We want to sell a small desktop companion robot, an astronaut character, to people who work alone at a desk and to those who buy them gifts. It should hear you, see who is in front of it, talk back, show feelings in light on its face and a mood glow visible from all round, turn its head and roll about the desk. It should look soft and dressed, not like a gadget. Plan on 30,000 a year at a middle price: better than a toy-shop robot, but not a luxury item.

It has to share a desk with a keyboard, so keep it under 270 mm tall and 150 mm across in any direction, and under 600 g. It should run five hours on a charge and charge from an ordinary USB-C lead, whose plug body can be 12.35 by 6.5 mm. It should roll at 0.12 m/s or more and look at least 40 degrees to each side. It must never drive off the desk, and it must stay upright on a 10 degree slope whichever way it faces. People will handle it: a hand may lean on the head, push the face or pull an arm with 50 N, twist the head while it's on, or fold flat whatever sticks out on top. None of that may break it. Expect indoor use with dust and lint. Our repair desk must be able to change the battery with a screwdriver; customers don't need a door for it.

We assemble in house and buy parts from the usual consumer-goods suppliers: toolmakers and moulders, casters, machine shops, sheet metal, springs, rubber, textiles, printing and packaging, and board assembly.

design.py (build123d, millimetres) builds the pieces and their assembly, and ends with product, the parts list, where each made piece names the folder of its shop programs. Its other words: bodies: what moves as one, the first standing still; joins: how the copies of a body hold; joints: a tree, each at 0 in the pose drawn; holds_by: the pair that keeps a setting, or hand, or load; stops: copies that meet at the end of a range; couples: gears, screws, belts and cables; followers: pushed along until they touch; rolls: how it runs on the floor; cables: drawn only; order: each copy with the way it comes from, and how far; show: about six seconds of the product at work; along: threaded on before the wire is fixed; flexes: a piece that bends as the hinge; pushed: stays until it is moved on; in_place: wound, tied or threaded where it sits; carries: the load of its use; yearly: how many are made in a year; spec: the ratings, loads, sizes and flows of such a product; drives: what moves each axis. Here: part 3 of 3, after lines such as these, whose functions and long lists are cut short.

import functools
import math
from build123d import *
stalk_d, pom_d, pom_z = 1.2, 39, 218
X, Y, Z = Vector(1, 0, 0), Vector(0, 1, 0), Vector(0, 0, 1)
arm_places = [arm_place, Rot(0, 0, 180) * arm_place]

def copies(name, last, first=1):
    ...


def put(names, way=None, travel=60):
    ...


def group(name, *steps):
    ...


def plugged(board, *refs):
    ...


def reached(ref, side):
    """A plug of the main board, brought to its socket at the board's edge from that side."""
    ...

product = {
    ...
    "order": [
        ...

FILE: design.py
        *[group(f"arm {k}", put(f"Arm-{k}"), put(f"Sleeve-{k}", Plane(place).z_dir, 20), put(f"Arm washer-{k}", -Plane(place).z_dir, 15), put(f"Arm screw-{k}", -Plane(place).z_dir, 15)) for k, place in zip((1, 2), arm_places)],
        group("chest", put("Body front-1"), put("Camera window-1", -Y, 12), put("Camera seal-1", Y), put("Camera-1", Y), put(copies("Microphone boot", 2), Y), put("@chest board", Y), put(copies("Chest board screw", 2), Y),
              *plugged("Chest board", "J1"), put("@arm 1", Y, 30), put("@arm 2", Y, 30)),
        *reached("J8", -Y), put("@chest", -Y, 110),  # the camera's flex goes into its socket with J8
        group("chamber", put("Speaker chamber-1"), put("Grommet-1", -Y, 12)),
        group("back", put("Body rear-1"), put("Speaker gasket-1", -Y), put("Speaker-1", -Y), put("@chamber", -Y), put(copies("Speaker screw", 4), -Y)),
        *reached("J7", Y), put("@back", Y, 110), put(copies("Body screw", 4), Y),
        # The vest is sewn beforehand with belt and straps, stretched on from below and closed by its two tabs; here it goes on panel by panel
        put("Vest skirt-1", -Y), put("Vest skirt-2", Y), put("Vest front-1", -Y), put("Vest back-1", Y),
        *[{"put": [name], "in_place": "threaded"} for name in copies("Shoulder strap", 2)], put(copies("Strap tab", 2), Y), {"put": ["Belt-1"], "in_place": "tied"},
        put("Buckle-1", -Y, 15), put("Belt tail-1", -Y, 15), put("Belt keeper-1", -Y, 15),
    ],
    "show": [
        {"light": True, "seconds": 0.5}, {"move": {"roll": 70}, "seconds": 1.2}, {"move": {"head turn": 45, "antenna sway": -15}, "seconds": 0.9},
        {"move": {"head turn": -45, "antenna sway": 15}, "seconds": 1.4}, {"move": {"head turn": 0, "antenna sway": 0}, "seconds": 0.9}, {"move": {"roll": 0}, "seconds": 1.2},
    ],
    "carries": [{"on": ["Helmet front-1", "Helmet rear-1"], "newtons": 50}],  # a hand that leans on it
    "spec": {"loads": [{"on": "Arm-1", "newtons": 50, "way": [0, -1, 0], "at": [60, 0, 45]}, {"on": "Visor-1", "newtons": 50, "way": [0, 1, 0], "at": [0, -47, 130]}],
             "grams": 500, "size": [131, None, pom_z + pom_d / 2], "volts": 3.7, "watts": 1.45, "run_hours": 5},
}
